Companies with distant plants need a telepresence robot with a screen: an expert elsewhere drives it across a factory floor, looks closely at a machine and talks face to face with the people there. The buyer is an integrator that fits each robot to one customer's site. Computer, network gear and sensors therefore change from order to order, and a technician must reach them with hand tools.

People on site set the screen's height and lean between calls. Anyone nearby must be able to stop the robot, and one person must be able to push it aside when it is flat or switched off. It works indoors on dry, hard floors.

The maker is a small machinery builder with machining, sheet metal, welding, printing and electronics benches. Local firms supply castings, mouldings, formed plastics, extrusions, gears, springs and coatings.

| Need | Target or limit |
|---|---|
| Volume | 40 a year |
| Works cost; tooling | €5,000 each; €12,000 in all |
| Screen | 20 inch monitor, VESA 75 face |
| Middle of picture, highest setting | at least 1,250 mm |
| Height setting; lean back | at least 130 mm; 8° |
| Camera view | 140° to each side, 50° down, 25° up, 8 × optical zoom |
| Size, moving parts included | 600 wide, 700 long, 2,100 mm high |
| Mass | at most 55 kg |
| Speed | at least 0.8 m/s |
| Supply and running time | 24 V; 6 h at 70 W average |
| Floor | 13 mm square sills and 1:12 ramps, both directions |
| Push at middle of screen, any direction | 50 N without tipping |
| Downward stairs | stops short at full speed, both directions |

# The design

### A tall head on a narrow base

A 50 N push at 1.4 m puts 70 N·m into a base at most 600 mm wide, so weight belongs low. Running needs 6 × 70 = 420 Wh. My own aim is 40 kg, well under the limit, but the tally of pieces comes to about 46 kg, still to be weighed. I size with 46 kg, or 450 N. A 1:12 ramp then takes 37 N of thrust.

### Keeping the driven wheels on the floor

Three casters carry the frame rigidly, one ahead and two behind, because three points never rock. The two 200 mm drive wheels hang on a sprung rocker.

| Choice | Taken | Alternative | Why it loses |
|---|---|---|---|
| Drive wheels | sprung rocker | fixed to the frame | front caster on a 13 mm sill lifts the axle 13 × 240/450 = 6.9 mm; wheels lose the floor |
| Motors | beside the axle, by belt | in line with it | two 200 mm motors do not fit the 282 mm between the arms |
| Batteries | sealed lead, 12.6 kg | lithium | costs more and removes low ballast |
| Height | hand slide, gas spring | motorised column | costs more for a setting made between calls |
| Covers | vacuum-formed | injection-moulded | large tools exceed the tooling limit |

The rocker pivots 140 mm ahead of the axle and 62 mm above the floor. Each newton of forward thrust therefore adds 62/140 = 0.44 N to the drive wheels. Two shock absorbers press with 44 N each at 228 mm from the pivot, giving 88 × 228/140 = 143 N at the wheels. With the rocker's own weight I estimate 190 N. The wheels can drop 11 mm and rise 14.5 mm.

### Thrust for a sill

The front caster carries an estimated 152 N. Its 35 mm radius wheel needs 27.2/22 = 1.24 times its load to mount 13 mm. Thrust relieves it by (0.44 × 240 + 35)/450 = 0.31 N per newton, so 136 N is enough. Peak torque gives 2 × 10/0.1 = 200 N. The grip needed is 136/(190 + 0.44 × 136) = 0.54.

Each 60 W gearmotor turns at 176 rpm. A 20:40 tooth belt gives 88 rpm, or 0.92 m/s, and about 5 N·m continuous at the wheel; the ramp needs 1.9.

With the whole rocker load on one wheel (280 N), 100 N of thrust and 314 N of belt pull, the 12 mm axle bends with about 20 N·m, or 118 MPa. Its outer 6001 bearing takes up to 297 × 69/21 + 314 × 39.5/21 = 1,570 N, under its static rating of about 2,400 N. Turning on the spot puts 100 N × 170 mm on the hollow rocker shaft: 29 MPa.

### Stopping before an edge

The motor brakes give 2 × 5.2/0.1 = 104 N, which stops the robot in about 190 mm. Four infrared rangers watch the floor 660 mm ahead of the axle and 720 mm behind. Two tilted floor sensors back them up, 447 mm ahead; that is 237 mm before the trailing front caster. The 47 mm to spare give sensor, relay and brakes 0.05 s to act. Their delay is to be measured; if it is longer, these sensors must look further ahead.

Braking also takes 0.44 N per newton off the drive wheels, so the full stop needs a grip of 104/144 = 0.72.

### Raising and leaning the screen

A 60 mm aluminium sleeve slides on a 50 × 2 mm steel mast, on an acetal plug and a split bush; a knob clamps it. A 50 N push stresses the mast to about 22 MPa at its lead window. The sliding parts weigh 72 N. The gas spring pushes with 65 to 82 N and has about 15 N of friction, so the head neither drops nor jumps when the knob is open.

The monitor leans on two pivot screws and two lock screws. The hung units pull with about 3 N·m. Four rubbing faces, pressed with 210 N at 44 mm radius, hold 5.5 N·m at a friction of 0.15; to be tested.

### Looking round above the screen

The camera hangs over the monitor, so the screen does not block a level view to the side. With the lens only 80 mm over the monitor's top, the speaker bar would hide what lies more than about 13° below level there (42 mm down over 175 mm). The 22 mm lens therefore sits 226 × tan 50° + 11/cos 50° = 286 mm over it. At that height, 10 N at the camera would bend a plain 5 mm arm by about 3 mm; two welded ribs keep this to about 0.3 mm. The antennas are 50 mm long, as 127 mm would leave only 3 mm under the height limit.

| Axis | Needed | Available |
|---|---|---|
| Pan | 13 mN·m to reach 60°/s in 0.1 s | 120 mN·m through 3:1 gears, two 6802 bearings |
| Tilt | 15 mN·m with 150 g held 10 mm off balance | 35 mN·m direct, two polymer bushes |

Solid stops end both movements before the leads wind up.

### Pieces for forty robots a year

| Pieces | Material | Process |
|---|---|---|
| Spine, rocker tie | mild steel S235 | sawn tube; spine drilled, tie welded |
| Deck, tray, strap, panels | aluminium 5052-H32 | laser, bent where needed |
| Rocker arms, head bracket, camera arm and its ribs | mild steel S235 | laser; bracket and camera arm bent, ribs welded on |
| Mast; sleeve | S235; aluminium 6063-T6 | drawn tube, milled |
| Shaft blocks | aluminium 6061-T6 | sawn bar, drilled |
| Collar, head block | aluminium 6061-T6 | milled |
| Hubs, pan housing | aluminium 6061-T6 | turned |
| Drum and body shells | ABS | vacuum forming; 3° draft |
| Camera shells and brackets | PA12 | powder printing; no tools |

Motors, belts, wheels, casters, shock absorbers, monitor, computer and zoom camera are bought.

### Units that change with the site

Computer and hub sit on a front panel, power units and controller on a rear one. Each unit has its own screws, so a different computer means new holes in one laser-cut sheet. A 2.5 mm hex key undoes the six screws of each body shell, then those of the unit. Six leads hang in a slack loop, enter the mast through a long window and rise through a tube that moves with the head.

The stop button cuts the drives and sets the brakes. A held button, fed ahead of the main switch and the low-voltage cut-off, lifts them when the robot is off or cut off; fully empty batteries cannot lift them, so one hand lever on the outside must lift both brakes, and spring back when let go.

### Building and servicing

The spine goes on the deck first, then plates, towers, tray, mast, rocker shaft and casters. The drives slide on from the sides. Panels, sleeve and head follow, then batteries and covers. The tie's screws are tightened with all wheels on a flat floor. Changing batteries means removing drum, back shell and strap; each battery then lifts 52 mm and leaves to the rear.

### Check against the brief

| Target | Verdict |
|---|---|
| 40 a year | met: no piece needs a hard moulding tool |
| Cost and tooling | not costed; lead batteries, hand-set height, formed covers and bought drives serve it |
| 20 inch, VESA 75 | met |
| Picture height | met: 1,401 mm |
| Height setting; lean | met: 152 mm; 10° |
| Camera | met: 60° down straight ahead and 50° to the side, 28° up, 10 ×; pan 160° each way |
| Size | met: 531 wide, 590 long with casters at their worst, 2,020 mm high with the antennas upright |
| Mass | to be tested: about 46 kg |
| Speed | met: 0.92 m/s |
| 24 V, 6 h | to be tested: 420 of 528 Wh, but that is the 20-hour rating; 2.9 A and the 22.5 V cut-off leave less, so larger batteries may be needed |
| Ramp | met: 37 N against 100 N continuous; reversing takes a grip of 37/(190 − 0.44 × 37) = 0.21, and at the foot the wheels drop 210/12 × 240/450 = 9.3 of their 11 mm |
| Sill | forward to be tested; reverse from rest missed |
| 50 N push | missed toward a front corner: 450 × 0.13/1.40 = 42 N at most, less as the rocker's springs give; sideways (190 × 0.19 + 108 × 0.124)/1.40 = 35 N already leans it over on them, and what their stops then hold is to be worked out; other directions to be tested |
| Stairs | to be tested, also on slippery floors |
| Pushing aside | missed with fully empty batteries: the brake lever's place, its pull and its linkage to the swinging motors are to be worked out |
| Stop by anyone nearby | missed from the front: the only button is on the back, 730 mm up; a second, in series with it, must go on the front shell |

The single front caster costs stability at the front corners. Two set wide apart must replace it, clear of the rocker and the floor sensors' beams, and spaced to hold 50 N with the springs' give; four casters may rock on uneven floors. In reverse, thrust unloads the drive wheels, and a sill would need a grip well above 1; stronger shock springs must shift load from the casters to the drive wheels, their force to be worked out with axle, bearings and the 50 N push, as the casters steady the tower. The rear floor sensor leads the casters by only 73 mm, so the rear rangers must do that work. Should one fail, the robot can fall downstairs; two tilted sensors, as in front, must see past the casters by more than the stop.

None of this is in the model below yet, nor are the brake lever and the second stop button. Its release waits for all of them, for weighing and costing, and for trials of the 50 N push all round, sills and stairs in both directions, uneven and slippery floors, running time, the lever, the lean's friction and the gas spring's balance.

design.py (build123d, millimetres) builds the pieces and their assembly, and ends with product, the parts list, where each made piece names the folder of its shop programs. Its other words: bodies: what moves as one, the first standing still; joins: how the copies of a body hold; joints: a tree, each at 0 in the pose drawn; holds_by: the pair that keeps a setting, or hand, or load; stops: copies that meet at the end of a range; loops: pins that close a linkage; couples: gears, screws, belts and cables; rolls: how it runs on the floor; springs: their two ends; cables: drawn only; order: each copy with the way it comes from, and how far; show: about six seconds of the product at work; along: threaded on before the wire is fixed; yearly: how many are made in a year; spec: the ratings, loads, sizes and flows of such a product; drives: what moves each axis; tools: tool points with their payload. Part 1 of 4:

FILE: design.py
"""Telepresence robot: two-wheel base, mast with a sliding head, 20 inch monitor and pan-tilt-zoom camera."""
import functools
import math

from build123d import *


# ---- Standards
PITCH = {3: 0.5, 4: 0.7, 5: 0.8, 6: 1, 10: 1.5}
CLEAR = {3: 3.4, 4: 4.5, 5: 5.5, 6: 6.6, 10: 11}
CLINCH = {3: (4.2, 6.3, 1.5), 4: (5.4, 7.9, 2), 5: (6.4, 8.7, 2), 6: (8.7, 11, 4)}  # hole, body, height
CAP_HEAD = {3: (5.5, 2.5), 4: (7, 3), 5: (8.5, 4), 6: (10, 5)}  # ISO 4762: head, key
BUTTON_HEAD = {3: (5.7, 1.65, 2), 4: (7.6, 2.2, 2.5), 5: (9.5, 2.75, 3), 6: (10.5, 3.3, 4)}  # ISO 7380: head, height, key
TAPPING = {2.2: (4.2, 1.8, 1.8), 2.9: (5.5, 2.4, 2.3)}  # head, height, pilot hole
WASHER = {5: (5.3, 10, 1), 6: (6.4, 12, 1.6)}
SPRING_WASHER = (11, 5.3, 1.2)  # DIN 6796 for M5, pressed flat: outside, bore, thickness
LOCK_NUT = {4: (7, 3.2, 5), 6: (10, 5.2, 7), 10: (16, 8.4, 11.4)}  # ISO 10511: flats, thread, height
NUT_M3 = (5.5, 2.4)  # ISO 4032: flats, height
BEARING = {6001: (12, 17.1, 28, 8), 6802: (15, 17.9, 24, 5)}  # bore, inner ring, outside, width
DISC_SPRING = (6.2, 12.5, 0.5, 0.675)  # DIN 2093 B 12.5: bore, outside, thickness, height as fitted (0.85 free), about 210 N
THIN, THICK, STOUT, PLATE = 2, 4, 5, 6  # the sheet gauges
LEAD_IN, SEAT_GRIP, GLUE_GAP, RING_PLAY, PRINT_PLAY = 0.5, 0.02, 0.2, 0.1, 0.3

# ---- Deck and frame
DECK_R, DECK_Z = 263, 92
FRAME_Z = DECK_Z + THICK
TUBE, TUBE_WALL, TUBE_R = 20, 2, 3
FRAME_TOP = FRAME_Z + TUBE
SPINE_W, SPINE_HALF, BOLT_X = 60, 228, 20
END_BOLT_Y, STAY_BOLT_Y, FOOT_BOLT_Y = 215, 180, 67
CRUSH_SLEEVE, CRUSH_HOLE = (10, 6.4, TUBE - TUBE_WALL), 10.2  # in the spine, round each bolt
NOSE = [(30, -287, 40), (100, -243, 8), (36, -168, 10)]
NOSE_WINDOW = [(35, -252), (82, -242), (35, -187)]  # in each wing, under the deck
TAIL = [(92, 156, 10), (116, 136, 8), (116, 113, 6), (142, 113, 6), (142, 226, 20)]  # under the deck, for the rear casters and shock towers
WELL_Y, ARCH_Y = 95, 110  # the arches are open to the edge, so wheels, belts and whole drives come off sideways

# ---- Drop sensors, a second guard behind the rangers: two look forward and outward from under the drum, to the floor ahead of the front caster; one looks down astern
DROP_SENSOR, DROP_SCREW, DROP_PLUG, REAR_DROP_R = (28, 12, 5), 22, (10, 5, 6), 243
DROP_SPLAY, DROP_DIP, DROP_R, DROP_RISE = 25, 20, 207, 8  # the front beams meet the floor 447 ahead and 208 to each side, in the drive wheels' paths
DROP_WINDOW, DROP_WINDOW_R = (29, 42), 233  # in the deck, for each front beam
DROP_WEDGE, DROP_SOLE, DROP_BOSS = (56, 20, 16), 3, 25  # width, back, height
DROP_PEG, DROP_PEG_HOLE, DROP_FOOT_SCREW, DROP_FOOT_Y, DROP_PILOT = (6, 3.5), 6.4, 9, 14, 11  # two pegs in the deck aim each wedge

# ---- Batteries: each lifts 52 out of the tray and leaves to the rear
BATTERY, BATTERY_POLE, POLE = (77, 181, 167), (-26, 78), (12, 11)  # 12 V 22 Ah block with M5 poles
BATTERY_X, BATTERY_Y, BATTERY_Z, BATTERY_LIFT = 72.5, 37, 47, 52
BATTERY_TOP, POLE_TOP = BATTERY_Z + BATTERY[2], BATTERY[2] - 1
BATTERY_PLAY, TRAY_LIP, TRAY_FLANGE = 0.8, 20, 90
WELL_X, TRAY_X = (BATTERY_X + way * (BATTERY[0] / 2 + BATTERY_PLAY) for way in (-1, 1))
TRAY_Y = BATTERY[1] / 2 + BATTERY_PLAY
TRAY_WINDOW, TRAY_WINDOW_Y, TRAY_LIP_Y, RELIEF = (42, 56), 40, 79, (8, 3)
TRAY_BOLT_Y = BATTERY_Y + FOOT_BOLT_Y  # from the tray's middle: its front tab shares the bolts of the mast foot
STRAP, STRAP_Y, STRAP_ROD = (180, 40, 10), 70, 125  # one channel over both batteries, under a wing nut
PAD, PAD_SQUEEZE = (14, 14, 8), 1  # rubber, about 90 N each
STRAP_Z = BATTERY_TOP + PAD[2] - PAD_SQUEEZE
STRAP_SLEEVE = STRAP_Z - FRAME_TOP - PLATE
BOOT, BOOT_NOSE, LEAD_Z, BATTERY_PLUG, BATTERY_PLUG_X = (20, 24), (10, 20), BATTERY[2] + 3, (16, 22, 18), 12
LUG, LUG_BARREL = (10, 5.3, 1), (5.6, 8, 17)  # ring: outside, bore, thickness; barrel: outside, from, to
POLE_STACK = LUG[2] + WASHER[5][2] + SPRING_WASHER[2]  # all metal: the lug lies on the pole, under a plain and a spring washer
POLE_FUSE, POLE_FUSE_X = (30, 18, 17), 15  # in the plus lead, 26 from the pole

# ---- Wheel drive: sizes along the axle count from the robot's middle
WHEEL_D, WHEEL_W, TRACK, RIM_D, WEB = 200, 36, 380, 156, (184, 192)
AXLE_Z = WHEEL_D / 2
AXLE_D, AXLE_HEAD, AXLE_END, AXLE_THREAD, SPACER_D, SPACER_BORE = 12, 114, 195, 12, 16, 12.1
KEY, KEY_SEAT, KEYWAY, KEY_SPAN = 4, 3.5, 7.8, (155, 183)  # DIN 6885 key 4 x 4 x 28
BRACKET_X = 141
HOUSING_SPAN, HOUSING_D, SPIGOT_D, FLANGE_D, FLANGE_T, HOUSING_PCD = (115, 149.5), 38, 36, 62, 7, 50
BEARING_X, RING_D, RING_T = (117, 138), 29.4, 1.2  # DIN 472 ring for a 28 mm bore
RING_X = BEARING_X[1] + BEARING[6001][3]
PULLEY_X, PULLEY_W, BELT_W, BELT_PITCH, BELT_T = 151, 19, 15, 5, 1.7  # HTD 5M
WHEEL_TEETH, MOTOR_TEETH, BELT_CENTRES = 40, 20, 149.15  # centres of a 450 mm belt
BELT_ANGLES, MOTOR_TURNS = (157, 132), (-135, -45)  # right and left: both motors lie ahead of the batteries, one over the other
MOTOR_PCD, MOTOR_PILOT, BELT_TAKE_UP = 44, 22, 4
MOTOR_SOCKETS = (-135, -188)  # power; encoder and brake
HUB_X = PULLEY_X + PULLEY_W
HUB_END, HUB_D, HUB_FLANGE_D, HUB_FLANGE_T, HUB_PCD = 196, 30, 68, 10, 50
GUARD_X, GUARD_Y, GUARD_Z, GUARD_SCREW = (152, 169), 103, 53, (160.5, 120)  # under the belt

# ---- Casters: all three are rigid on the frame
CASTER, CASTER_RACE = (70, 26, 86, 35, 25), 44  # wheel, width, height, trail, stem
FRONT_CASTER_Y, FRONT_CASTER_TURN = -245, -45
REAR_CASTER_X, REAR_CASTER_Y = 124, 205

# ---- Rocker: two trailing arms, tied into one so that it holds the tower against roll, carry the drives
# Its springs and its weight put 190 N on the drive wheels. The pivot lies ahead of them and over the floor, so each newton of push adds 0.44 N more
ROCKER_Y, ROCKER_Z, ROCKER_PLAY = -140, 62, 0.1
SHAFT_D, SHAFT_BORE, SHAFT_END, SHAFT_PLAY = 20, 14, 151, 0.05
SHAFT_GROOVE, SHAFT_RING_T = 19, 1.2  # DIN 471 ring for a 20 mm shaft
SHAFT_BLOCK, SHAFT_BOLT_Y, SHAFT_BLOCK_THREAD = (20, 50, 50), 17, 18
ROCKER_TUBE_D, ROCKER_BUSH, ROCKER_FLANGE = 27, (23, 15), (30, 1.5)
ROCKER_SPAN = (BOLT_X + SHAFT_BLOCK[0] / 2 + ROCKER_PLAY + ROCKER_FLANGE[1], BRACKET_X + STOUT)
SHAFT_RING_X = ROCKER_SPAN[1] + ROCKER_FLANGE[1] + ROCKER_PLAY
TIE_Y, TIE_D, TIE_HALF, TIE_SCREW, TIE_FLANGE = -88, 22, BRACKET_X - 1, 22, (42, 20)  # its screws are tightened with all wheels on a flat floor
ARM_NECK_Y, ARM_NECK_Z = -102, 108  # where the arm rises through the deck's arch
BRACKET_WINDOWS = ([(-42, -16), (-88, -16), (-88, 14), (-102, 24), (-102, 74), (-42, 46)],
                   [(-42, -16), (-88, -16), (-88, 12), (-113, 68), (-74, 76), (-56, 102), (-6, 44), (-42, 24)])

# ---- Shock absorbers: one on the tail of each arm; their end buffers stop the wheels 11 down and 14.5 up
SHOCK_Y, SHOCK_Z, SHOCK_L, SHOCK_ENDS = 88, 76, 132, (150, 108)  # between the eyes: as it stands, extended, closed
SHOCK_EYE, SHOCK_SLEEVE, SHOCK_BOSS = (18, 10.1, 11.6), (10, 6.4, 12), 11
SHOCK_CAN, SHOCK_BORE, SHOCK_ROD = (20, 14, 82), (16, 18, 76), 6  # across; from and to, under the upper eye
SHOCK_SEATS, SHOCK_SPRING = (18, 30), (28, 2.5)  # over the lower eye, under the upper one; outside, wire: 106 free and 2 N/mm, so 44 N as it stands and 8 N extended
SHOCK_X, SHOCK_TOP = BRACKET_X - SHOCK_SLEEVE[2] / 2, SHOCK_Z + SHOCK_L
TOWER_X, TOWER_Y, TOWER_BOLTS = 116, (113, 171), [(125, 124), (125, 160)]

# ---- Covers
DRAFT, WALL, APRON = 3, 3, 15  # the apron is trimmed off after forming
LEAN = math.tan(math.radians(DRAFT))
DRUM_R, DRUM_Z0, DRUM_Z1, DRUM_EDGE, DRUM_SEAM = 261, 99, 270, 36, 2
DRUM_OPENING = (250, 224, 50)
RIM_LIP, RIM_TOP, RIM_INNER_TOP = 2.5, 113, 106
BLOCK_ANGLES, BLOCK_R, BLOCK_SCREW_R, BLOCK_W, BLOCK_TOP = (-57, -47, 34, 76, 104, 146, 227, 237), 236, 245, 30, 136
STAY_Y, STAY_FOOT_Y, STAY_TOP_Y, STAY_GAP, DRIVER_HOLE = 205, 168, 150, 0.5, 14  # under the drum's top, at both ends of its seam
STAY_WINDOW = (28, 104)
BODY_HALF, BODY_EDGE, BODY_Z0, BODY_SEAM = 159, 8, 272, 1
BELLY_Y, BAND_Y, CHEST_Y = -34, -97, -118
BACK_Y = 125
BAND_Z0, BAND_Z1, CHEST_Z, BREAST_Z, NECK_Z = 494, 546, 690, 771, 1015
BREAST_Y, NECK_Y, MAST_HOLE = 58, 50, 52
SHOULDER = [(BODY_HALF, 702, 22), (104, 746, 90), (59, 872, 300), (56, NECK_Z, 12)]  # half width, height, radius
BAND_ANGLE = math.degrees(math.atan2(BAND_Y - CHEST_Y, BAND_Z1 - BAND_Z0))
BAND_STRIP = (286, 50)
SLOPE_WALL = 1.12  # a sloping wall is so much thicker in a level section
RECESS_X, RECESS_Y, RECESS_MOUTH, RECESS_FLOOR = -31, -98, (144, 655, 693), (136, 664, 692)  # width, from, to
RECESS_EDGE, SENSOR_Z = 6, 678
DEPTH_CAMERA_X, DEPTH_WINDOW, SONAR_X, SONAR_WINDOW, WINDOW_R = -50, (84, 18), 17, 18, 4
RANGER_X, RANGER_WINDOW, REAR_RANGER_Z = 95, (36, 22), 575
RANGER_DIP, RANGER_SPLAY = 45, 20  # the four beams meet the floor 660 ahead and 720 behind, 284 and 304 to each side, well outside every wheel's path
SHELL_SCREW_Y, SHELL_SCREW_Z, NECK_SCREW_Z, SHELL_HOLE = 15, (315, 635), 975, 5
VENT, VENT_Z, VENT_X = (90, 6), (508, 522, 598, 612, 626), 55
DEVICE_HOLE, SWITCH_X, SWITCH_Z, REAR_SONAR_Z, RELEASE_X = 22.3, 88, 452, 655, 60  # 22 mm panel devices

# ---- Mast and sleeve: drawn precision tubes, EN 10305-1 and EN 754-7, whose sliding faces hold +-0.2 on the diameter
MAST_D, MAST_WALL, MAST_Z0 = 50, 2, FRAME_TOP + 1
MAST_Z1 = 1267
FOOT, GUSSET = (64, 156), (36, 80)
ENTRY_Z, ENTRY = 555, (110, 24)  # a long window, through which the hanging leads slide at a shallow angle
PEG, PEG_HOLE, NECK_SCREW_TIP = (8, 4), 8.2, 2  # panels and neck block take their height and heading from holes in the mast
PLUG_HEAD, PLUG_SPIGOT, PLUG_BORE, PLUG_INSERT = (55.5, 15), (45.4, 104), 25, (7, 9.5)
STOP_Z, STOP_HOLE, STOP_SLOT = 1252, 6.2, 10.3
COVER, COVER_Z, COVER_SCREW_Z = (22, 4.5), (1198, 1415), (1205, 1408)  # it shuts the stop slot against fingers; its screws lie beyond the plug's travel
COVER_CHANNEL, COVER_SEAT = (11.5, 2), (6.5, 2.5)  # across, and over the sleeve
RAISE, LOWER = 34, 118  # top of the monitor from 1396 to 1548; at its lowest the sleeve leaves 25 mm over the neck for a finger
SLEEVE_D, SLEEVE_Z0 = 60, 1160
SLEEVE_WALL, SLEEVE_Z1, SLEEVE_SLIT = 2, 1479, 50
BUSH_D, BUSH_BORE, BUSH_L, BUSH_FLANGE, SLIT, PIN_HOLE = 55.8, 50.2, 40, 2, 3, 4.2
CLAMP_BORE = SLEEVE_D + 0.1
COLLAR_D, COLLAR_H, COLLAR_EAR, KNOB_Y = 72, 26, (40, 50), -40
KNOB_D, KNOB_HUB, KNOB_L = 27, (19, 22), 40
COLLAR_MID = SLEEVE_Z0 + COLLAR_H / 2
LIFTER, LIFTER_ROD, LIFTER_FOOT = (12, 185), (4, 174), (10, 4)  # a gas spring of 160 stroke, screwed in at both ends: 65 to 82 N against the head's 72 N
LIFTER_X, LIFTER_WELL, LIFTER_FLOOR, LIFTER_STUDS = -14, 13, 5, (8, 12)  # it stands in a well of the plug
LIFTER_Z = MAST_Z1 - PLUG_SPIGOT[1] + LIFTER_FLOOR
CABLE_GUIDE, GUIDE_SEAT, GUIDE_X = (24, 22, 320), (24.1, 8), 7.5  # it rides with the head, and keeps the leads from gas spring and plug at every height
LANE, ROW = 6.5, 3.6  # the six leads of the head lie in two rows
HEAD_LEADS = {(1, -1): 6, (0, -1): 5, (-1, -1): 4, (1, 1): 4, (0, 1): 4, (-1, 1): 4}  # lane and row: diameter

# ---- Head
HEAD_BLOCK, HEAD_BLOCK_Y, HEAD_BLOCK_EAR, HEAD_BLOCK_LIP = (92, 40), (-40, 34), (30, 58, 49), (CABLE_GUIDE[1], 10)
PIVOT_Y, LOCK_Y, SIDE_THREAD = -26, 18, 13
PIVOT_Z = SLEEVE_Z1 + HEAD_BLOCK_LIP[1] - HEAD_BLOCK[1] / 2
TILT_BACK, TILT_FORWARD = 10, 4
MONITOR, MONITOR_TOP, MONITOR_Y, MONITOR_RIM = (452, 303), 1514, -110, 24
MONITOR_Z = MONITOR_TOP - MONITOR[1] / 2
SCREEN, SCREEN_RISE = (430, 269), 5
PANEL_GLASS = (SCREEN[0] + 6, SCREEN[1] + 6)  # its edge lies behind the bezel
WEB_Y, VESA = -65, 75  # VESA MIS-D 75
WEB_WINDOW, WEB_WINDOW_Z = (50, 56), (-6, 62)  # heights over the monitor's middle
CHEEK_WINDOW = [(-22, -118), (16, -22), (-22, -22)]  # from the tilt axis
MONITOR_SOCKETS = ((-80, 10), (-100, 10))  # video, supply
BAR, BAR_SCREW_X, BAR_SOCKETS = (350, 38), 32, (72, 88)
BAR_Z = MONITOR_TOP + BAR[1] / 2
CHEEK_X = HEAD_BLOCK[0] / 2 + WASHER[6][2]
ARM_W, ARM_FOOT_Z, ARM_STEP_Z, ARM_BACK_Y, ARM_HOLE = 40, 1460, 1549, 12, 22
ARM_SCREWS = [(x, z) for x in (-10, 10) for z in (1472, 1508)]
ARM_RIB = [(-74, -49), (-56, -49), (-56, 1), (-4, 1), (4, 9), (4, 231), (-4, 231), (-18, 51), (-26, 23), (-57, 23), (-74, 6)]  # from the upright's front and the step's underside

# ---- Camera: heights count from the tilt axis
CAMERA_Y, LENS_Z = -87, 1800  # so high that the lens looks 50 degrees down past the monitor's side
CONE = [(47, -37), (61.5, 60), (67, 117.5)]
SKIN, SLOT_W, SLOT_TOP, SLOT_BACK, LAMP_Z = 2.5, 62, 44, 28, 54
LID_R, LID_Z0, LID_Z1, LID_T = 68, 119, 136, 4
CAP_D, CAP_T, STEM_L = 86, 15, 17
STEM_D, CAP_SCREW_X = 40, 12
CAP_TOP = LID_Z1 + STEM_L + CAP_T
ANTENNA, ANTENNA_KNEE, ANTENNA_L, ANTENNA_LEAN = (26, 51), 25, 25, 34
CABLE_PORT_Z, CABLE_PORT_W, ANTENNA_HEX = 124, 28, (8, 1.5)  # the port is a notch, as high as the lid is hollow
CHASSIS_R, CHASSIS_Z, CHASSIS_T, POST_R, POST_ANGLES = 60, 104, 3, 54, (30, 150, 270)
PAN_BEARING_Z = (CHASSIS_Z, CHASSIS_Z + 11)
PAN_HOUSING_D, PAN_HOUSING_FLANGE, PAN_BOSS_D, PAN_SEAT_GRIP = 28, (32, 2), 33, 0.01
SPINDLE_TOP, SPINDLE_BORE, SPINDLE_FLANGE, SPINDLE_PILOT, SPINDLE_PCD = 123, 10, (36, 4), (15.95, 10), 27
SPINDLE_GROOVE, SPINDLE_RING_T = 14.3, 1  # DIN 471 ring for a 15 mm shaft
MODULE, GEAR_TEETH, PINION_TEETH, BACKLASH, GEAR_Z, GEAR_T = 1, 60, 20, 0.15, 92, 6
GEAR_BORE = 16
PINION_Y, PINION_T, PINION_HUB = -MODULE * (GEAR_TEETH + PINION_TEETH) / 2, 7, (13, 5)
PAN_MOTOR, TILT_MOTOR, STEPPER_SHAFT = (25, 18, 7, 16), (20, 14, 7, 14), 5  # can, length, shaft offset, ear
TURRET_Z, TURRET_T, TURRET_BOSS_D, CONE_SCREW_ANGLES = 84, 6, 54, (35, 90, 145)
YOKE_X, YOKE_T, YOKE_FOOT_T, YOKE_SCREW, YOKE_BORE = 29, 5, 3.5, (40.5, 16), 14
HOME_SENSOR, PAN_HOME_R, TILT_HOME_Z = (8, 10, 6), 23.5, 24
PAN_MAGNET, MAGNET_POCKET, TILT_MAGNET = (4, 5), (4.2, 5.2), (4, 2)
HEAD_R, HEAD_HALF, SNOUT, LENS_D, LENS_DEPTH = 34, 26, (40, 42, 35), 22, 4
SNOUT_R = 38  # its upper and lower edges are rounded about the tilt axis
PAN_RANGE, PAN_LUG = 160, (54, 59, 10)  # a lug on the turret meets one under the chassis
TILT_UP, TILT_DOWN, TILT_PEG, TILT_PEG_R, TILT_SLOT = 28, 60, (4, 6), 13.5, 4.6  # upward as far as the top of the cone's slot
TILT_FLATS, GRIP_X, GRIP_NUT_Y, GRIP_BOSS = 3, 21.5, 4, (20, 11)  # a set screw in a trapped nut bears on the stepper shaft's flat
ZOOM, ZOOM_BARREL, ZOOM_SCREWS = (36, 34, -19, 23), 27, [(-12, 11), (12, -11)]
TRUNNION_D, TRUNNION_SHOULDER, TRUNNION_END = 11.7, 27.6, 33.5
CAMERA_BOARD, CAMERA_BOARD_Y, CAMERA_BOARD_Z, CAMERA_BOARD_SCREWS = (46, 30), 44, 116, [(-19, -10), (19, -10)]

# ---- Equipment panels: u across and v up, as seen from outside the panel
PANEL_Y, PANEL_Z, PANEL_H, PANEL_FLANGE = 35, 290, 375, 32
CLAMP, CLAMP_BOLT_U, CLAMP_SCREW_U, CLAMP_V = (82, 24), 33, 20, (20, 355)
CLAMP_BOLTS = [(u, v) for v in CLAMP_V for u in (-CLAMP_BOLT_U, CLAMP_BOLT_U)]
RANGER_DROP, RANGER_FOOT_SCREW = 24, 13  # each ranger's bracket is turned outward about a line this far over its foot
RANGER_SEATS = {side: Rot(0, 0, side * RANGER_SPLAY) * Pos(0, -RANGER_DROP) for side in (1, -1)}
RANGER_SCREWS = {side: [tuple((seat * Pos(u, 0)).position)[:2] for u in (-RANGER_FOOT_SCREW, RANGER_FOOT_SCREW)] for side, seat in RANGER_SEATS.items()}
FRONT_UNITS = {  # place, and screws about it
    "computer": ((0, 120), [(u, v) for u in (-103, 103) for v in (-45, 45)]),
    "hub": ((0, 285), [(-52, 0), (52, 0)]),
    "sensors": ((RECESS_X, 318), [(-48, 0), (48, 0)]),
    **{f"ranger {side}": ((side * RANGER_X, (BAND_Z0 + BAND_Z1) / 2 - PANEL_Z), screws) for side, screws in RANGER_SCREWS.items()},
}
REAR_UNITS = {
    "main fuse": ((-122, 70), [(0, -36), (0, 36)]),
    "charge fuse": ((-122, 150), [(0, -26), (0, 26)]),
    "cut-off": ((15, 150), [(-31, 0), (31, 0)]),
    "fuse block": ((-55, 108), [(0, -62), (0, 62)]),
    "relay": ((15, 85), [(0, -21), (0, 21)]),
    "driver": ((100, 85), [(u, v) for u in (-33, 33) for v in (-40, 40)]),
    "12 V": ((-100, 215), [(-36, 0), (36, 0)]),
    "19 V": ((0, 215), [(-36, 0), (36, 0)]),
    "5 V": ((100, 215), [(-36, 0), (36, 0)]),
    **{f"ranger {side}": ((side * RANGER_X, REAR_RANGER_Z - PANEL_Z), screws) for side, screws in RANGER_SCREWS.items()},
}
SENSOR_BACK_Y, SENSOR_SCREWS = -68, (22.5, 8)
RANGER_GAP, RANGER_DEPTH, RANGER_SCREW = 31, 21.5, 18.5
FRONT_WINDOWS = [((0, 120), (170, 96)), ((0, 222), (116, 66)), ((-104, 272), (60, 56)), ((96, 296), (64, 100))]  # place, size; they let air through
REAR_WINDOWS = [((0, 295), (80, 60)), ((100, 85), (46, 90)), ((-55, 108), (40, 100)), ((-104, 316), (64, 54)), ((104, 316), (64, 54))]
CABLE_CLAMP_U, CABLE_CLAMP_RISE = 120, 8  # on the panels' top edges
BOARD, BOARD_CORNER, BOARD_T, BOARD_V, BOARD_W = (110, 84), 3, 1.6, 295, 10
BOARD_HOLES = [(u, v) for u in (-50, 50) for v in (-37, 37)]
BOARD_SOCKETS = {  # JST XH: ways, place
    "supply": (2, -37, -35), "charger": (2, -26, -35), "right motor": (6, -10, -35), "left motor": (6, 11, -35),
    "relay": (2, 27, -35), "driver": (3, 39, -35), "stop": (2, -34, 35), "rear sonar": (3, -18, 35),
    "front sonar": (3, 0, 35), "right ranger": (3, 18, 35), "left ranger": (3, 36, 35),
    "right rear ranger": (3, -44, 23), "right drop": (3, -31, 23), "rear drop": (3, -18, 23),
    "left drop": (3, 29, 25), "left rear ranger": (3, 42, 25), "release": (2, 46, -8),
}
NANO, PLUG_H = (30, 10), 10

BOTTOM, TOP = (Align.CENTER, Align.CENTER, Align.MIN), (Align.CENTER, Align.CENTER, Align.MAX)
UP, DOWN, RIGHT, LEFT, AHEAD, BEHIND = (0, 0, 1), (0, 0, -1), (1, 0, 0), (-1, 0, 0), (0, -1, 0), (0, 1, 0)
CUT, KEEP = Mode.SUBTRACT, Mode.INTERSECT


# ======== Sketches and features
def at(point, z_dir=UP, x_dir=None):
    return Plane(origin=point, x_dir=x_dir, z_dir=z_dir).location


def level(z):
    return Plane.XY.offset(z)


def polar(r, angle):
    return r * math.cos(math.radians(angle)), r * math.sin(math.radians(angle))


def circle_of(pcd, count, start=0):
    return [polar(pcd / 2, start + 360 * k / count) for k in range(count)]


def both_sides(corners):
    """The right half of an outline, followed by its mirror image."""
    return [*corners, *[(-u, *rest) for u, *rest in corners[::-1]]]


def outline(corners):
    """A face through corners (u, v) or (u, v, radius)."""
    with BuildSketch() as sketch:
        Polygon(*[c[:2] for c in corners], align=None)
        for u, v, *radius in corners:
            if any(radius):
                fillet(sketch.vertices().sort_by_distance((u, v))[0], radius[0])
    face = sketch.face()
    return face if face.normal_at().Z > 0 else -face


def inset(corners, by):
    """An open run of corners, moved to its left."""
    points = [Vector(c[:2]) for c in corners]
    normals = [(b - a).normalized().rotate(Axis.Z, 90) for a, b in zip(points, points[1:])]
    moved = [p + (m + n) * (by / (1 + m.dot(n))) for p, m, n in zip(points, [normals[0], *normals], [*normals, normals[-1]])]
    return [(p.X, p.Y, *c[2:]) for p, c in zip(moved, corners)]


def folded(run, t):
    """The section of a bent strip that lies to the left of a run of corners; the inside radius is one thickness."""
    points = [Vector(p) for p in run]
    lefts = [(b - a).cross(c - b).Z > 0 for a, b, c in zip(points, points[1:], points[2:])]
    near = [0, *[2 * t if left else t for left in lefts], 0]
    far = [0, *[t if left else 2 * t for left in lefts], 0]
    return outline([(*p, r) for p, r in zip(run, near)] + [(*p, r) for p, r in zip(inset(run, t), far)][::-1])


def turned(corners, mode=Mode.ADD):
    """Revolves corners (r, z) about Z."""
    revolve(Plane.XZ * outline(corners), Axis.Z, mode=mode)


def pins(plane, spots, d, length, mode=Mode.ADD):
    with BuildSketch(plane) as sketch:
        with Locations(*spots):
            Circle(d / 2)
    extrude(sketch.sketch, length, mode=mode)


def holes(plane, spots, d, depth):
    pins(plane, spots, d, -depth, CUT)


def tapped(plane, spots, m, depth):
    """Blind threads, drilled three pitches deeper."""
    holes(plane, spots, m, depth)
    holes(plane, spots, m - PITCH[m], depth + 3 * PITCH[m])


def pads(plane, spots, size, length, radius=0, mode=Mode.ADD):
    with BuildSketch(plane) as sketch:
        with Locations(*spots):
            RectangleRounded(*size, radius) if radius else Rectangle(*size)
    extrude(sketch.sketch, length, mode=mode)


def slots(plane, spots, length, width, depth, angle=0):
    with BuildSketch(plane) as sketch:
        with Locations(*spots):
            SlotOverall(length, width, rotation=angle)
    extrude(sketch.sketch, -depth, mode=CUT)


def hexagon(plane, flats, length, mode=Mode.ADD):
    with BuildSketch(plane) as sketch:
        RegularPolygon(flats / 2, 6, major_radius=False)
    extrude(sketch.sketch, length, mode=mode)


def tube_outline(d, bore, z0, z1, edge=LEAD_IN):
    """The section of a ring with all four edges broken."""
    a, b = bore / 2, d / 2
    return [(a + edge, z0), (b - edge, z0), (b, z0 + edge), (b, z1 - edge), (b - edge, z1), (a + edge, z1), (a, z1 - edge), (a, z0 + edge)]


def keyway(z0, z1):
    pads(level(z0), [(KEYWAY / 2, 0)], (KEYWAY, KEY), z1 - z0, mode=CUT)


def spur_outline(teeth, start):
    """Involute teeth of 20 degrees; the first points along the angle start."""
    pitch = MODULE * teeth / 2
    base, tip, root = pitch * math.cos(math.radians(20)), pitch + MODULE, pitch - 1.25 * MODULE
    involute = lambda r: math.sqrt((r / base) ** 2 - 1) - math.acos(base / r) if r > base else 0
    half = lambda r: math.degrees((math.pi * MODULE / 2 - BACKLASH) / (2 * pitch) + involute(pitch) - involute(r))
    low, edges = max(base, root), []
    for k in range(teeth):
        mid, on = start + 360 * k / teeth, start + 360 * (k + 1) / teeth
        for way in (-1, 1):
            edges.append(Edge.make_three_point_arc(*[polar(r, mid + way * half(r)) for r in (low, pitch, tip)]))
            if low > root:
                edges.append(Edge.make_line(*[polar(r, mid + way * half(r)) for r in (root, low)]))
        edges.append(Edge.make_three_point_arc(*[polar(tip, mid + way * half(tip)) for way in (-1, 0, 1)]))
        edges.append(Edge.make_three_point_arc(*[polar(root, a) for a in (mid + half(root), (mid + on) / 2, on - half(root))]))
    return Face(Wire(edges))


def unit_screws(units):
    return [(u + du, v + dv) for (u, v), screws in units.values() for du, dv in screws]


ORIGIN = [(0, 0)]
pair = lambda u, v=0: [(-u, v), (u, v)]
four = lambda u, v: pair(u, -v) + pair(u, v)
NOSE_BOLTS, TAIL_BOLTS = (pair(BOLT_X, end * END_BOLT_Y) + pair(BOLT_X, end * STAY_BOLT_Y) for end in (-1, 1))
TRAY_BOLTS, SHAFT_BOLTS = ([(x, y + middle) for x, y in four(BOLT_X, half)] for middle, half in ((BATTERY_Y, TRAY_BOLT_Y), (ROCKER_Y, SHAFT_BOLT_Y)))
FOOT_BOLTS = four(BOLT_X, FOOT_BOLT_Y)
DECK_NUTS = FOOT_BOLTS[2:]
SPINE_BOLTS = NOSE_BOLTS + TRAY_BOLTS + SHAFT_BOLTS + TAIL_BOLTS + DECK_NUTS
TOWER_SCREWS = [(side * x, y) for side in (1, -1) for x, y in TOWER_BOLTS]
TAIL_NUTS = TAIL_BOLTS + TOWER_SCREWS
CASTER_STEMS = [(0, FRONT_CASTER_Y), *pair(REAR_CASTER_X, REAR_CASTER_Y)[::-1]]
BLOCK_SCREWS = [polar(BLOCK_SCREW_R, a) for a in BLOCK_ANGLES]
DROP_FEET = [Rot(0, 0, side * DROP_SPLAY) * Pos(0, -DROP_R) for side in (1, -1)]
DROP_PEGS, DROP_FOOT_SCREWS = pair(DROP_SCREW, DROP_FOOT_Y), pair(DROP_FOOT_SCREW, DROP_FOOT_Y)
DROP_AIM = Pos(0, 0, DROP_RISE) * Rot(DROP_DIP - 90, 0, 0)  # a front sensor on its wedge; it looks along its -Z
REAR_DROP = Rot(0, 0, 180) * Pos(0, -REAR_DROP_R)
POLES = [(BATTERY_POLE[0], end * BATTERY_POLE[1]) for end in (-1, 1)]  # minus, plus
HOUSING_SCREWS = circle_of(HOUSING_PCD, 4, 45)
MOTOR_SCREWS = circle_of(MOTOR_PCD, 4, 45)
WHEEL_SCREWS = circle_of(HUB_PCD, 4, 45)
SPINDLE_SCREWS = circle_of(SPINDLE_PCD, 3, 90)
POSTS = [polar(POST_R, a) for a in POST_ANGLES]
VESA_SCREWS = [(x, z) for x in (-VESA / 2, VESA / 2) for z in (-VESA / 2, VESA / 2)]
CLAMP_SCREWS = [spot for v in CLAMP_V for spot in pair(CLAMP_SCREW_U, v)]


# ======== Frame
def box_section(width):
    with BuildSketch() as sketch:
        RectangleRounded(width, TUBE, TUBE_R)
        RectangleRounded(width - 2 * TUBE_WALL, TUBE - 2 * TUBE_WALL, TUBE_R - TUBE_WALL, mode=CUT)
    return sketch.sketch


def make_spine():
    with BuildPart() as spine:
        extrude(Plane.XZ * box_section(SPINE_W), SPINE_HALF, both=True)
        top = level(TUBE / 2)
        holes(top, SPINE_BOLTS, CLEAR[6], TUBE)
        holes(top, SPINE_BOLTS, CRUSH_HOLE, TUBE_WALL)
    return spine.part


def make_drum_stay():
    height = DRUM_Z1 - WALL - STAY_GAP - FRAME_TOP
    with BuildPart() as stay:
        extrude(Plane.YZ * folded([(STAY_FOOT_Y, 0), (STAY_Y, 0), (STAY_Y, height), (STAY_TOP_Y, height)], THICK), SPINE_W / 2, both=True)
        holes(level(THICK), pair(BOLT_X, STAY_BOLT_Y), CLEAR[6], THICK)
        holes(level(height), pair(BOLT_X, STAY_BOLT_Y), DRIVER_HOLE, THICK)
        pads(Plane.XZ.offset(-STAY_Y), [(0, height / 2)], STAY_WINDOW, THICK, 10, CUT)
    return stay.part


def make_deck():
    rear, beyond = BATTERY_Y + WELL_Y, DECK_R + 10
    opening = [(WELL_X, -ARCH_Y, 30), (beyond, -ARCH_Y, 0), (beyond, ARCH_Y, 0), (TRAY_X + 4, ARCH_Y, 6), (TRAY_X + 4, rear, 4), (WELL_X, rear, 2)]
    with BuildPart() as deck:
        Cylinder(DECK_R, THICK, align=BOTTOM)
        top = level(THICK)
        for side in (1, -1):
            extrude(outline([(side * x, y, r) for x, y, r in opening]), THICK, mode=CUT)
        fillet(deck.edges().filter_by(Axis.Z).filter_by(lambda e: abs(abs(e.center().Y) - ARCH_Y) < 0.01 and abs(e.center().X) > TRACK / 2), 6)
        holes(top, DECK_NUTS, CLINCH[6][0], THICK)
        holes(top, NOSE_BOLTS + TRAY_BOLTS + SHAFT_BOLTS + TAIL_NUTS, CLEAR[6], THICK)
        holes(top, BLOCK_SCREWS, CLEAR[5], THICK)
        holes(top, four(*GUARD_SCREW), CLINCH[4][0], THICK)
        holes(top, CASTER_STEMS, CLEAR[10], THICK)
        for foot in DROP_FEET:
            pads(Plane(foot), [(0, DROP_R - DROP_WINDOW_R)], DROP_WINDOW, THICK, 3, CUT)
            pins(Plane(foot), DROP_PEGS, DROP_PEG_HOLE, THICK, CUT)
            pins(Plane(foot), DROP_FOOT_SCREWS, CLEAR[3], THICK, CUT)
        pads(Plane(REAR_DROP), ORIGIN, (DROP_SENSOR[0] + 1, DROP_SENSOR[1] + 1), THICK, 1, CUT)
        pins(Plane(REAR_DROP), pair(DROP_SCREW), CLEAR[3], THICK, CUT)
    return deck.part


def make_outrigger():
    with BuildPart() as plate:
        extrude(outline(both_sides(NOSE)), PLATE)
        for side in (1, -1):
            extrude(outline([(side * x, y, 5) for x, y in NOSE_WINDOW]), PLATE, mode=CUT)
        holes(level(PLATE), NOSE_BOLTS, 6, PLATE)
        holes(level(PLATE), CASTER_STEMS[:1], CLEAR[10], PLATE)
    return plate.part


def make_tail_plate():
    with BuildPart() as plate:
        extrude(outline(both_sides(TAIL)), PLATE)
        holes(level(PLATE), TAIL_NUTS, CLINCH[6][0], PLATE)
        holes(level(PLATE), CASTER_STEMS[1:], CLEAR[10], PLATE)
    return plate.part


def make_battery_tray():
    """It hangs from the spine by two tabs."""
    height, tab = DECK_Z - BATTERY_Z, TRAY_BOLT_Y + 11
    run = both_sides([(tab, height), (TRAY_Y, height), (TRAY_Y, 0)])
    with BuildPart() as tray:
        pads(Plane.XY, ORIGIN, (2 * TRAY_X - 2 * THIN, 2 * TRAY_Y - 2 * THIN), -THIN)
        extrude(Plane.YZ * folded(run, THIN), TRAY_FLANGE, both=True)
        extrude(Plane.XZ * folded(both_sides([(TRAY_X, TRAY_LIP), (TRAY_X, 0)]), THIN), TRAY_LIP_Y, both=True)
        slots(Plane.XY, four(TRAY_FLANGE + RELIEF[1] / 2, TRAY_Y - THIN), *RELIEF, THIN, 90)
        slots(Plane.XY, four(TRAY_X - THIN, TRAY_LIP_Y + RELIEF[1] / 2), *RELIEF, THIN)
        pads(Plane.XY, [(x, y) for x in (-BATTERY_X, 0, BATTERY_X) for y in (-TRAY_WINDOW_Y, TRAY_WINDOW_Y)], TRAY_WINDOW, -THIN, 8, CUT)
        pads(level(height), pair(TRAY_FLANGE), (2 * TRAY_FLANGE - SPINE_W, 3 * tab), -3 * THIN, mode=CUT)
        holes(level(height), four(BOLT_X, TRAY_BOLT_Y), CLINCH[6][0], THIN)
    return tray.part


def make_battery_strap():
    length, width, lip = STRAP
    with BuildPart() as strap:
        extrude(Plane.YZ * folded(both_sides([(-width / 2, lip), (-width / 2, 0)]), THIN), length / 2, both=True)
        holes(level(THIN), ORIGIN, CLEAR[6], THIN)
    return strap.part


def make_belt_guard():
    (inboard, outboard), (x, y), height = GUARD_X, GUARD_SCREW, DECK_Z - GUARD_Z
    with BuildPart() as guard:
        extrude(Plane.YZ.offset(inboard) * folded(both_sides([(y + 9, height), (GUARD_Y, height), (GUARD_Y, 0)]), THIN), outboard - inboard, dir=RIGHT)
        holes(level(height), [(x, -y), (x, y)], CLEAR[4], THIN)
    return guard.part


def make_battery_pad():
    with BuildPart() as pad:
        pads(Plane.XY, ORIGIN, PAD[:2], -PAD[2])
    return pad.part


# ======== Wheel drive: Z runs along the axle, X to the rear, Y up
def rocker_plate(angle, window):
    """An arm of the rocker: pivot, tie and motor lie ahead of the axle, and the shock absorber stands on its tail."""
    (y, z), hub, eye, boss = polar(BELT_CENTRES, angle), (ROCKER_Y, ROCKER_Z - AXLE_Z), (SHOCK_Y, SHOCK_Z - AXLE_Z), SHOCK_BOSS
    web = [(hub[0] - 21, hub[1] - 21, 20), (TIE_Y + TIE_SCREW, hub[1] - 21, 60), (eye[0] + boss, eye[1] - boss, 10), (eye[0] + boss, eye[1] + boss, 10),
           (35, eye[1] + boss, 8), (35, 25, 28), (y + 25, z + 35, 25), (y - 35, z + 35, 25), (y - 35, z - 35, 25),
           (ARM_NECK_Y, ARM_NECK_Z - AXLE_Z, 6), (ARM_NECK_Y, hub[1] + 21, 6), (hub[0] - 21, hub[1] + 21, 20)]
    with BuildPart() as plate:
        extrude(outline(web), STOUT)
        face = level(STOUT)
        extrude(outline([(*corner, 5) for corner in window]), STOUT, mode=CUT)
        holes(face, ORIGIN, SPIGOT_D + 0.3, STOUT)
        holes(face, HOUSING_SCREWS, 5, STOUT)
        holes(face, [hub], ROCKER_TUBE_D + 0.2, STOUT)
        holes(face, [eye] + [(TIE_Y + u, hub[1]) for u, _ in pair(TIE_SCREW)], CLEAR[6], STOUT)
        slots(face, [(y, z)], MOTOR_PILOT + 0.4 + BELT_TAKE_UP, MOTOR_PILOT + 0.4, STOUT, angle)
        slots(face, [(y + u, z + v) for u, v in circle_of(MOTOR_PCD, 4, angle)], CLEAR[5] + BELT_TAKE_UP, CLEAR[5], STOUT, angle)
    return plate.part


def make_drive_bracket():
    return rocker_plate(BELT_ANGLES[0], BRACKET_WINDOWS[0])


def make_left_drive_bracket():
    with BuildPart() as bracket:
        add(mirror(rocker_plate(BELT_ANGLES[1], BRACKET_WINDOWS[1]), Plane.YZ, mode=Mode.PRIVATE))
    return bracket.part


def make_rocker_tube():
    length, seat, r = ROCKER_SPAN[1] - ROCKER_SPAN[0], ROCKER_BUSH[0] / 2, ROCKER_TUBE_D / 2
    with BuildPart() as tube:
        turned([(seat + LEAD_IN, 0), (r, 0), (r, length), (seat + LEAD_IN, length), (seat, length - LEAD_IN), (seat, LEAD_IN)])
    return tube.part


def make_rocker_bush():
    (d, length), (flange, thick), bore = ROCKER_BUSH, ROCKER_FLANGE, SHAFT_D / 2 + 0.02
    with BuildPart() as bush:
        turned([(bore + LEAD_IN, thick), (bore, thick - LEAD_IN), (bore, -length), (d / 2 + 0.04, -length), (d / 2 + 0.04, 0), (flange / 2, 0), (flange / 2, thick)])
    return bush.part


def make_rocker_shaft():
    r, bore, groove, e = (SHAFT_D - SHAFT_PLAY) / 2, SHAFT_BORE / 2, SHAFT_RING_X + SHAFT_RING_T + RING_PLAY, LEAD_IN
    end = [(r, SHAFT_RING_X), (SHAFT_GROOVE / 2, SHAFT_RING_X), (SHAFT_GROOVE / 2, groove), (r, groove), (r, SHAFT_END - e), (r - e, SHAFT_END), (bore, SHAFT_END)]
    with BuildPart() as shaft:
        turned(end + [(u, -z) for u, z in end[::-1]])
    return shaft.part


def make_shaft_block():
    """The origin is on the shaft's axis, which runs along X."""
    (width, length, height), top, r, e = SHAFT_BLOCK, DECK_Z - ROCKER_Z, SHAFT_D / 2, LEAD_IN
    with BuildPart() as block:
        pads(level(top), ORIGIN, (width, length), -height)
        revolve(outline(both_sides([(width / 2, 0), (width / 2, r + e), (width / 2 - e, r)])), Axis.X, mode=CUT)
        tapped(level(top), [(0, way * SHAFT_BOLT_Y) for way in (-1, 1)], 6, SHAFT_BLOCK_THREAD)
        holes(Plane.XY, ORIGIN, 6, height)
    return block.part


def make_rocker_tie():
    return ring(TIE_D, TIE_D - 2 * TUBE_WALL, 2 * TIE_HALF)


def make_tie_flange():
    long, high = TIE_FLANGE
    with BuildPart() as flange:
        extrude(outline([(-long, 0, 8), (0, -high, 17), (long, 0, 8), (0, high, 17)]), PLATE)
        holes(level(PLATE), ORIGIN, TIE_D + 0.3, PLATE)
        holes(level(PLATE), pair(TIE_SCREW), 6, PLATE)
    return flange.part


def shock_tower():
    """The right one, in the robot's own coordinates, standing on z = 0; its foot is bent inward."""
    (front, back), eye, boss, knee = TOWER_Y, SHOCK_TOP - FRAME_Z, SHOCK_BOSS, 3 * THICK
    upright = [(front, knee), (back, knee), (back, 2 * knee, 20), (front + 20, eye + boss, 20), (SHOCK_Y - boss, eye + boss, 10), (SHOCK_Y - boss, eye - boss, 10), (front, eye - boss, 8)]
    with BuildPart() as tower:
        extrude(Plane.XZ.offset(-front) * folded([(TOWER_X, 0), (BRACKET_X + THICK, 0), (BRACKET_X + THICK, knee)], THICK), back - front, dir=BEHIND)
        extrude(Plane.YZ.offset(BRACKET_X) * outline(upright), THICK, dir=RIGHT)
        holes(level(THICK), TOWER_BOLTS, CLEAR[6], THICK)
        pins(Plane.YZ.offset(BRACKET_X), [(SHOCK_Y, eye)], CLEAR[6], THICK, CUT)
    return tower.part


def make_shock_tower():
    return shock_tower()


def make_left_shock_tower():
    with BuildPart() as tower:
        add(mirror(shock_tower(), Plane.YZ, mode=Mode.PRIVATE))
    return tower.part


def shock_eye():
    d, bore, width = SHOCK_EYE
    pins(Plane.YZ.offset(-width / 2), ORIGIN, d, width)
    pins(Plane.YZ.offset(-width), ORIGIN, bore, 2 * width, CUT)


def make_shock_body():
    """It hangs from its eye."""
    (d, top, end), (bore, head, guide), seat, collar = SHOCK_CAN, SHOCK_BORE, SHOCK_SEATS[1], SHOCK_SPRING[0] / 2
    with BuildPart() as body:
        turned([(0, 0), (5, 0), (5, -top), (d / 2, -top, 2), (d / 2, 3 - seat), (collar, 3 - seat), (collar, -seat), (d / 2, -seat), (d / 2, -end, 1), (0, -end)])
        holes(level(-head), ORIGIN, bore, guide - head)
        holes(level(-guide), ORIGIN, SHOCK_ROD + 0.1, end - guide)
        shock_eye()
    return body.part


def make_shock_rod():
    """Eye, spring seat, rubber end buffer, rod and piston."""
    seat, cup, r, piston_r = SHOCK_SEATS[0], SHOCK_SPRING[0] / 2, SHOCK_ROD / 2, SHOCK_BORE[0] / 2 - 0.05
    buffer, piston = SHOCK_ENDS[1] - SHOCK_CAN[2], SHOCK_ENDS[0] - SHOCK_BORE[2]
    with BuildPart() as rod:
        turned([(0, 0), (5, 0), (5, seat - 3), (cup, seat - 3), (cup, seat), (10, seat), (8, buffer, 1), (r, buffer), (r, piston),
                (piston_r, piston), (piston_r, piston + 6), (0, piston + 6)])
        shock_eye()
    return rod.part


def make_shock_spring():
    d, wire = SHOCK_SPRING
    return ring(d, d - 2 * wire, SHOCK_L - sum(SHOCK_SEATS))


def rocker_angle(length):
    """How far the rocker has swung, wheels up, when its shock absorbers are so long."""
    low, top = (Vector(SHOCK_Y - ROCKER_Y, z - ROCKER_Z) for z in (SHOCK_Z, SHOCK_TOP))
    return low.get_angle(top) - math.degrees(math.acos((low.dot(low) + top.dot(top) - length**2) / (2 * low.length * top.length)))


def make_bearing_housing():
    z0, z1 = (x - BRACKET_X for x in HOUSING_SPAN)
    seat, shoulder, groove, e = (BEARING[6001][2] - SEAT_GRIP) / 2, BEARING_X[0] - BRACKET_X, RING_X - BRACKET_X, LEAD_IN
    with BuildPart() as housing:
        turned([(seat - 2, z0), (HOUSING_D / 2 - e, z0), (HOUSING_D / 2, z0 + e), (HOUSING_D / 2, -FLANGE_T), (FLANGE_D / 2 - e, -FLANGE_T),
                (FLANGE_D / 2, -FLANGE_T + e), (FLANGE_D / 2, -e), (FLANGE_D / 2 - e, 0), (SPIGOT_D / 2, 0), (SPIGOT_D / 2, z1 - e),
                (SPIGOT_D / 2 - e, z1), (seat + e, z1), (seat, z1 - e), (seat, shoulder), (seat - 2, shoulder)])
        pins(level(groove), ORIGIN, RING_D, RING_T + RING_PLAY, CUT)
        holes(Plane.XY, HOUSING_SCREWS, CLEAR[5], FLANGE_T)
    return housing.part

def make_axle():
    head, length, e = AXLE_HEAD - BEARING_X[0], AXLE_END - BEARING_X[0], LEAD_IN
    with BuildPart() as axle:
        turned([(0, head), (SPACER_D / 2 - e, head), (SPACER_D / 2, head + e), (SPACER_D / 2, 0), (AXLE_D / 2, 0),
                (AXLE_D / 2, length - e), (AXLE_D / 2 - e, length), (0, length)])
        slots(Plane.YZ.offset(AXLE_D / 2), [(0, sum(KEY_SPAN) / 2 - BEARING_X[0])], KEY_SPAN[1] - KEY_SPAN[0], KEY, AXLE_D / 2 - KEY_SEAT, 90)
        tapped(level(length), ORIGIN, 5, AXLE_THREAD)
    return axle.part


def spacer(length):
    with BuildPart() as ring:
        turned(tube_outline(SPACER_D, SPACER_BORE, 0, length, 0.3))
    return ring.part


def make_inner_spacer():
    return spacer(BEARING_X[1] - BEARING_X[0] - BEARING[6001][3])


def make_outer_spacer():
    return spacer(PULLEY_X - RING_X)


def make_wheel_hub():
    length, seat = HUB_END - HUB_X, WEB[0] - HUB_X
    with BuildPart() as hub:
        turned(tube_outline(HUB_D - 0.1, AXLE_D, 0, length))
        turned(tube_outline(HUB_FLANGE_D, HUB_D - 2, seat - HUB_FLANGE_T, seat))
        keyway(0, length)
        holes(level(seat), WHEEL_SCREWS, 6, HUB_FLANGE_T)
    return hub.part


def pulley_r(teeth):
    return teeth * BELT_PITCH / (2 * math.pi) - 0.57


def make_pulley(teeth, flanged):
    with BuildPart() as pulley:
        Cylinder(pulley_r(teeth), PULLEY_W, align=BOTTOM)
        pins(Plane.XY, circle_of(2 * pulley_r(teeth) - 1.2, teeth), 3.1, PULLEY_W, CUT)
        for z in (0, PULLEY_W - 1) if flanged else ():
            pins(level(z), ORIGIN, 2 * pulley_r(teeth) + 5, 1)
        holes(level(PULLEY_W), ORIGIN, AXLE_D, PULLEY_W)
        keyway(0, PULLEY_W)
    return pulley.part


def make_belt():
    # The back of the belt, without its teeth
    with BuildPart() as belt:
        for more, mode in ((BELT_T, Mode.ADD), (0, CUT)):
            big, small = pulley_r(WHEEL_TEETH) + more, pulley_r(MOTOR_TEETH) + more
            angle = math.degrees(math.acos((big - small) / BELT_CENTRES))
            a, b = Vector(polar(big, angle)), Vector(polar(small, angle)) + Vector(BELT_CENTRES, 0)
            with BuildSketch():
                with BuildLine():
                    Line(a, b)
                    ThreePointArc(b, (BELT_CENTRES + small, 0), (b.X, -b.Y))
                    Line((b.X, -b.Y), (a.X, -a.Y))
                    ThreePointArc((a.X, -a.Y), (-big, 0), a)
                make_face()
            extrude(amount=BELT_W / 2, both=True, mode=mode)
    return belt.part


def make_gearmotor():
    with BuildPart() as motor:
        turned([(7.7, -10), (7.7, 2), (MOTOR_PILOT / 2, 2), (MOTOR_PILOT / 2, 0), (28, 0, 1), (28, -60, 1), (25, -60), (25, -64), (27, -64, 1),
                (27, -152, 2), (22, -152), (22, -154), (25, -154, 1), (25, -178, 1), (21, -178), (21, -200, 3), (0, -200), (0, -10)])
        holes(Plane.XY, MOTOR_SCREWS, 5, 10)
        for z, size in zip(MOTOR_SOCKETS, ((16, 22), (18, 10))):
            pads(Plane.XZ.offset(-18), [(0, z)], size, -20, 1)
            pads(Plane.XZ.offset(-28), [(size[0] / 2, z)], (3, 4), -8)
    return motor.part


def make_gearmotor_shaft():
    shoulder = PULLEY_X - BRACKET_X
    end = shoulder + PULLEY_W - 0.5
    with BuildPart() as shaft:
        turned([(0, -9.8), (7.5, -9.8), (7.5, shoulder), (AXLE_D / 2, shoulder), (AXLE_D / 2, end - LEAD_IN), (AXLE_D / 2 - LEAD_IN, end), (0, end)])
        pads(Plane.YZ.offset(KEY_SEAT), [(0, shoulder + PULLEY_W / 2)], (KEY, 14), KEY, 1.9)
        holes(level(end), ORIGIN, 5, 12)
    return shaft.part


def make_key():
    with BuildPart() as key:
        with BuildSketch(Plane.YZ.offset(KEY_SEAT)):
            SlotOverall(KEY_SPAN[1] - KEY_SPAN[0], KEY, rotation=90)
        extrude(amount=KEY)
    return key.part


def make_wheel_rim():
    a, b, r, w = WEB[0] - TRACK / 2, WEB[1] - TRACK / 2, RIM_D / 2, WHEEL_W / 2
    with BuildPart() as rim:
        turned([(HUB_D / 2, a), (r - 5, a, 3), (r - 4, -w), (r, -w), (r, w), (r - 4, w), (r - 5, b, 3), (HUB_D / 2, b)])
        holes(level(b), WHEEL_SCREWS, CLEAR[6], b - a)
        holes(level(b), circle_of(104, 8, 22.5), 10, b - a)
    return rim.part


def make_tyre():
    r, w = WHEEL_D / 2, WHEEL_W / 2
    with BuildPart() as tyre:
        turned([(RIM_D / 2, -w), (r, -w, 10), (r, w, 10), (RIM_D / 2, w)])
        for z in (-5, 5):
            turned([(r - 2, z - 1), (r + 1, z - 1), (r + 1, z + 1), (r - 2, z + 1)], CUT)
    return tyre.part


# ======== Casters: the origin is on the floor under the swivel
def make_caster_stem():
    _, _, height, _, stem = CASTER
    with BuildPart() as part:
        turned([(0, height - 13), (15, height - 13), (15, height - 11), (5, height - 11), (5, height - 8), (CASTER_RACE / 2, height - 8),
                (CASTER_RACE / 2, height - 3, 3), (5, height - 3), (5, height + stem - 1), (4, height + stem), (0, height + stem)])
        hexagon(level(height - 3), 24, 3)
    return part.part


def make_caster_fork():
    wheel, width, height, trail, _ = CASTER
    crown, leg = height - 8.2, width / 2 + 1.5
    with BuildPart() as fork:
        extrude(Plane.XZ * folded(both_sides([(-leg, wheel / 2 - 15), (-leg, crown - 2.5)]), 2.5), 60, both=True)
        side = [(20, crown + 1), (20, crown - 22, 14), (-trail + 6, wheel / 2 - 14, 14), (-trail - 16, wheel / 2 - 9, 11), (-trail + 2, crown + 1)]
        extrude(Plane.YZ * outline(side), 30, both=True, mode=KEEP)
        pins(level(crown), ORIGIN, CASTER_RACE, -2.5)
        holes(level(crown), ORIGIN, 10.4, 2.5)
        pins(Plane.YZ.offset(-leg), [(-trail, wheel / 2)], 8, 2 * leg)
        for way in (-1, 1):
            hexagon(Plane((way * (leg + 2.5), -trail, wheel / 2), z_dir=(way, 0, 0)), 11, 4)
    return fork.part


def make_caster_wheel():
    r, w = CASTER[0] / 2, CASTER[1] / 2
    with BuildPart() as wheel:
        turned([(4.1, -w - 1.2), (9, -w - 1.2), (11, -w + 4), (r - 13, -w + 4), (r - 11, -w), (r, -w, 7),
                (r, w, 7), (r - 11, w), (r - 13, w - 4), (11, w - 4), (9, w + 1.2), (4.1, w + 1.2)])
    return wheel.part


# ======== Drum and body shells, in the robot's own coordinates
def drum_r(z):
    return DRUM_R - (z - DRUM_Z0) * LEAN


@functools.cache
def drum_form(wall):
    """The drum as a solid, smaller all round by wall."""
    low = DRUM_Z0 - APRON
    run = inset([(drum_r(low), low), (drum_r(DRUM_Z1), DRUM_Z1, DRUM_EDGE - wall), (0, DRUM_Z1)], wall)
    with BuildPart() as form:
        turned([*run, (0, run[0][1])])
    return form.part


def make_drum_half():
    with BuildPart() as half:
        add(drum_form(0))
        add(drum_form(WALL), mode=CUT)
        split(bisect_by=level(DRUM_Z0))
        split(bisect_by=Plane.YZ.offset(DRUM_SEAM / 2))
        pads(level(DRUM_Z1), ORIGIN, DRUM_OPENING[:2], -2 * WALL, DRUM_OPENING[2], CUT)
    return half.part


def make_rim():
    inner = lambda z: drum_r(z) - WALL - 0.01
    with BuildPart() as rim:
        turned([(inner(FRAME_Z) - 2, FRAME_Z), (DRUM_R + RIM_LIP, FRAME_Z, 1), (DRUM_R + RIM_LIP, RIM_TOP, 2), (drum_r(RIM_TOP), RIM_TOP), (DRUM_R, DRUM_Z0),
                (inner(DRUM_Z0), DRUM_Z0), (inner(RIM_INNER_TOP), RIM_INNER_TOP), (inner(RIM_INNER_TOP) - 2, RIM_INNER_TOP)])
        split(bisect_by=Plane.YZ)
    return rim.part


def make_drum_block():
    face, step = lambda z: drum_r(z) - WALL - 0.05, RIM_INNER_TOP + 1
    with BuildPart() as block:
        turned([(BLOCK_R, FRAME_Z), (face(step) - 3, FRAME_Z), (face(step) - 3, step), (face(step), step), (face(BLOCK_TOP), BLOCK_TOP),
                (face(BLOCK_TOP) - 4, BLOCK_TOP), (BLOCK_R, RIM_TOP)])
        pads(level(FRAME_Z), [(BLOCK_SCREW_R, 0)], (2 * BLOCK_W, BLOCK_W), BLOCK_TOP, mode=KEEP)
        pins(level(FRAME_Z), [(BLOCK_SCREW_R, 0)], 6, 11, CUT)
    return block.part


def side_x(depth, wall=0):
    """Half the body's width, so far from the seam."""
    return BODY_HALF - wall / math.cos(math.radians(DRAFT)) - depth * LEAN


def silhouette(depth, wall, z0):
    knee, hollow, throat, top = SHOULDER
    run = [(BODY_HALF, z0), (*knee[:2], knee[2] - wall), (*hollow[:2], hollow[2] + wall), (*throat[:2], throat[2] + wall), (*top[:2], top[2] - wall)]
    return Plane.XZ.offset(depth) * outline(inset(both_sides(run), BODY_HALF - side_x(depth, wall)))


def torso(depth, wall, z0):
    """Chest, breast, shoulders and neck of one shell, facing -Y."""
    run = inset([(depth, z0), (depth, CHEST_Z, 16 - wall), (BREAST_Y, BREAST_Z, 12 + wall), (NECK_Y, NECK_Z + 20)], wall)
    flank = outline([(-d, *rest) for d, *rest in run] + [(APRON + 5, NECK_Z + 20), (APRON + 5, z0)])
    with BuildPart() as form:
        loft([silhouette(-APRON, wall, z0), silhouette(depth + 10, wall, z0)], ruled=True)
        extrude(Plane.YZ * flank, BODY_HALF + 10, both=True, mode=KEEP)
        on_face = form.edges().filter_by(lambda e: max((e @ 0).Y, (e @ 1).Y) < 0 and max((e @ 0).Z, (e @ 1).Z) > z0 + 1)
        fillet(on_face.filter_by(lambda e: abs(e.center().X) > 1 or e.center().Z > NECK_Z - 15), BODY_EDGE - wall)
    return form.part


def plan(z, wall, front):
    """A level section: the flat sides at the seam, closed by the edges of the front."""
    seam, start = (Vector(side_x(-y, wall), y) for y in (APRON, BELLY_Y + (SLOPE_WALL - 1) * wall))
    back = [flipped(start), flipped(seam), seam, start]
    return level(z) * Face(Wire([*front(start), *[Edge.make_line(a, b) for a, b in zip(back, back[1:])]]))


def flipped(point):
    return Vector(-point.X, point.Y)


def flat_front(y, wall):
    def edges(start):
        corner, reach = Vector(side_x(-y, wall), y), (BODY_EDGE - wall) * math.tan(math.radians(45 - DRAFT / 2))
        a, b = corner + (start - corner).normalized() * reach, corner - Vector(reach, 0)
        return [Edge.make_line(start, a), Edge.make_tangent_arc(a, a - start, b), Edge.make_line(b, flipped(b)),
                Edge.make_tangent_arc(flipped(b), LEFT, flipped(a)), Edge.make_line(flipped(a), flipped(start))]
    return edges


def round_front(start):
    centre, r = Vector(0, start.Y + start.X * LEAN), start.X / math.cos(math.radians(DRAFT))
    turns = [DRAFT, 26, 31, 149, 154, 180 - DRAFT]
    return [Edge.make_three_point_arc(*[centre + Vector(polar(r, -t)) for t in (a, (a + b) / 2, b)]) for a, b in zip(turns, turns[1:])]


def recess(wall):
    (wide, low, high), (narrow, sill, lintel), depth = RECESS_MOUTH, RECESS_FLOOR, RECESS_Y - CHEST_Y
    grown = lambda a, b, t, way: a + (b - a) * t + way * wall * math.hypot(1, (b - a) / depth)
    with BuildPart() as pocket:
        for y in (CHEST_Y - 4, RECESS_Y + wall):
            t = (y - CHEST_Y) / depth
            z0, z1 = grown(low, sill, t, -1), grown(high, lintel, t, 1)
            with BuildSketch(Plane.XZ.offset(-y)):
                with Locations((RECESS_X, (z0 + z1) / 2)):
                    RectangleRounded(2 * grown(wide / 2, narrow / 2, t, 1), z1 - z0, 5 + wall)
        loft(ruled=True)
    return pocket.part
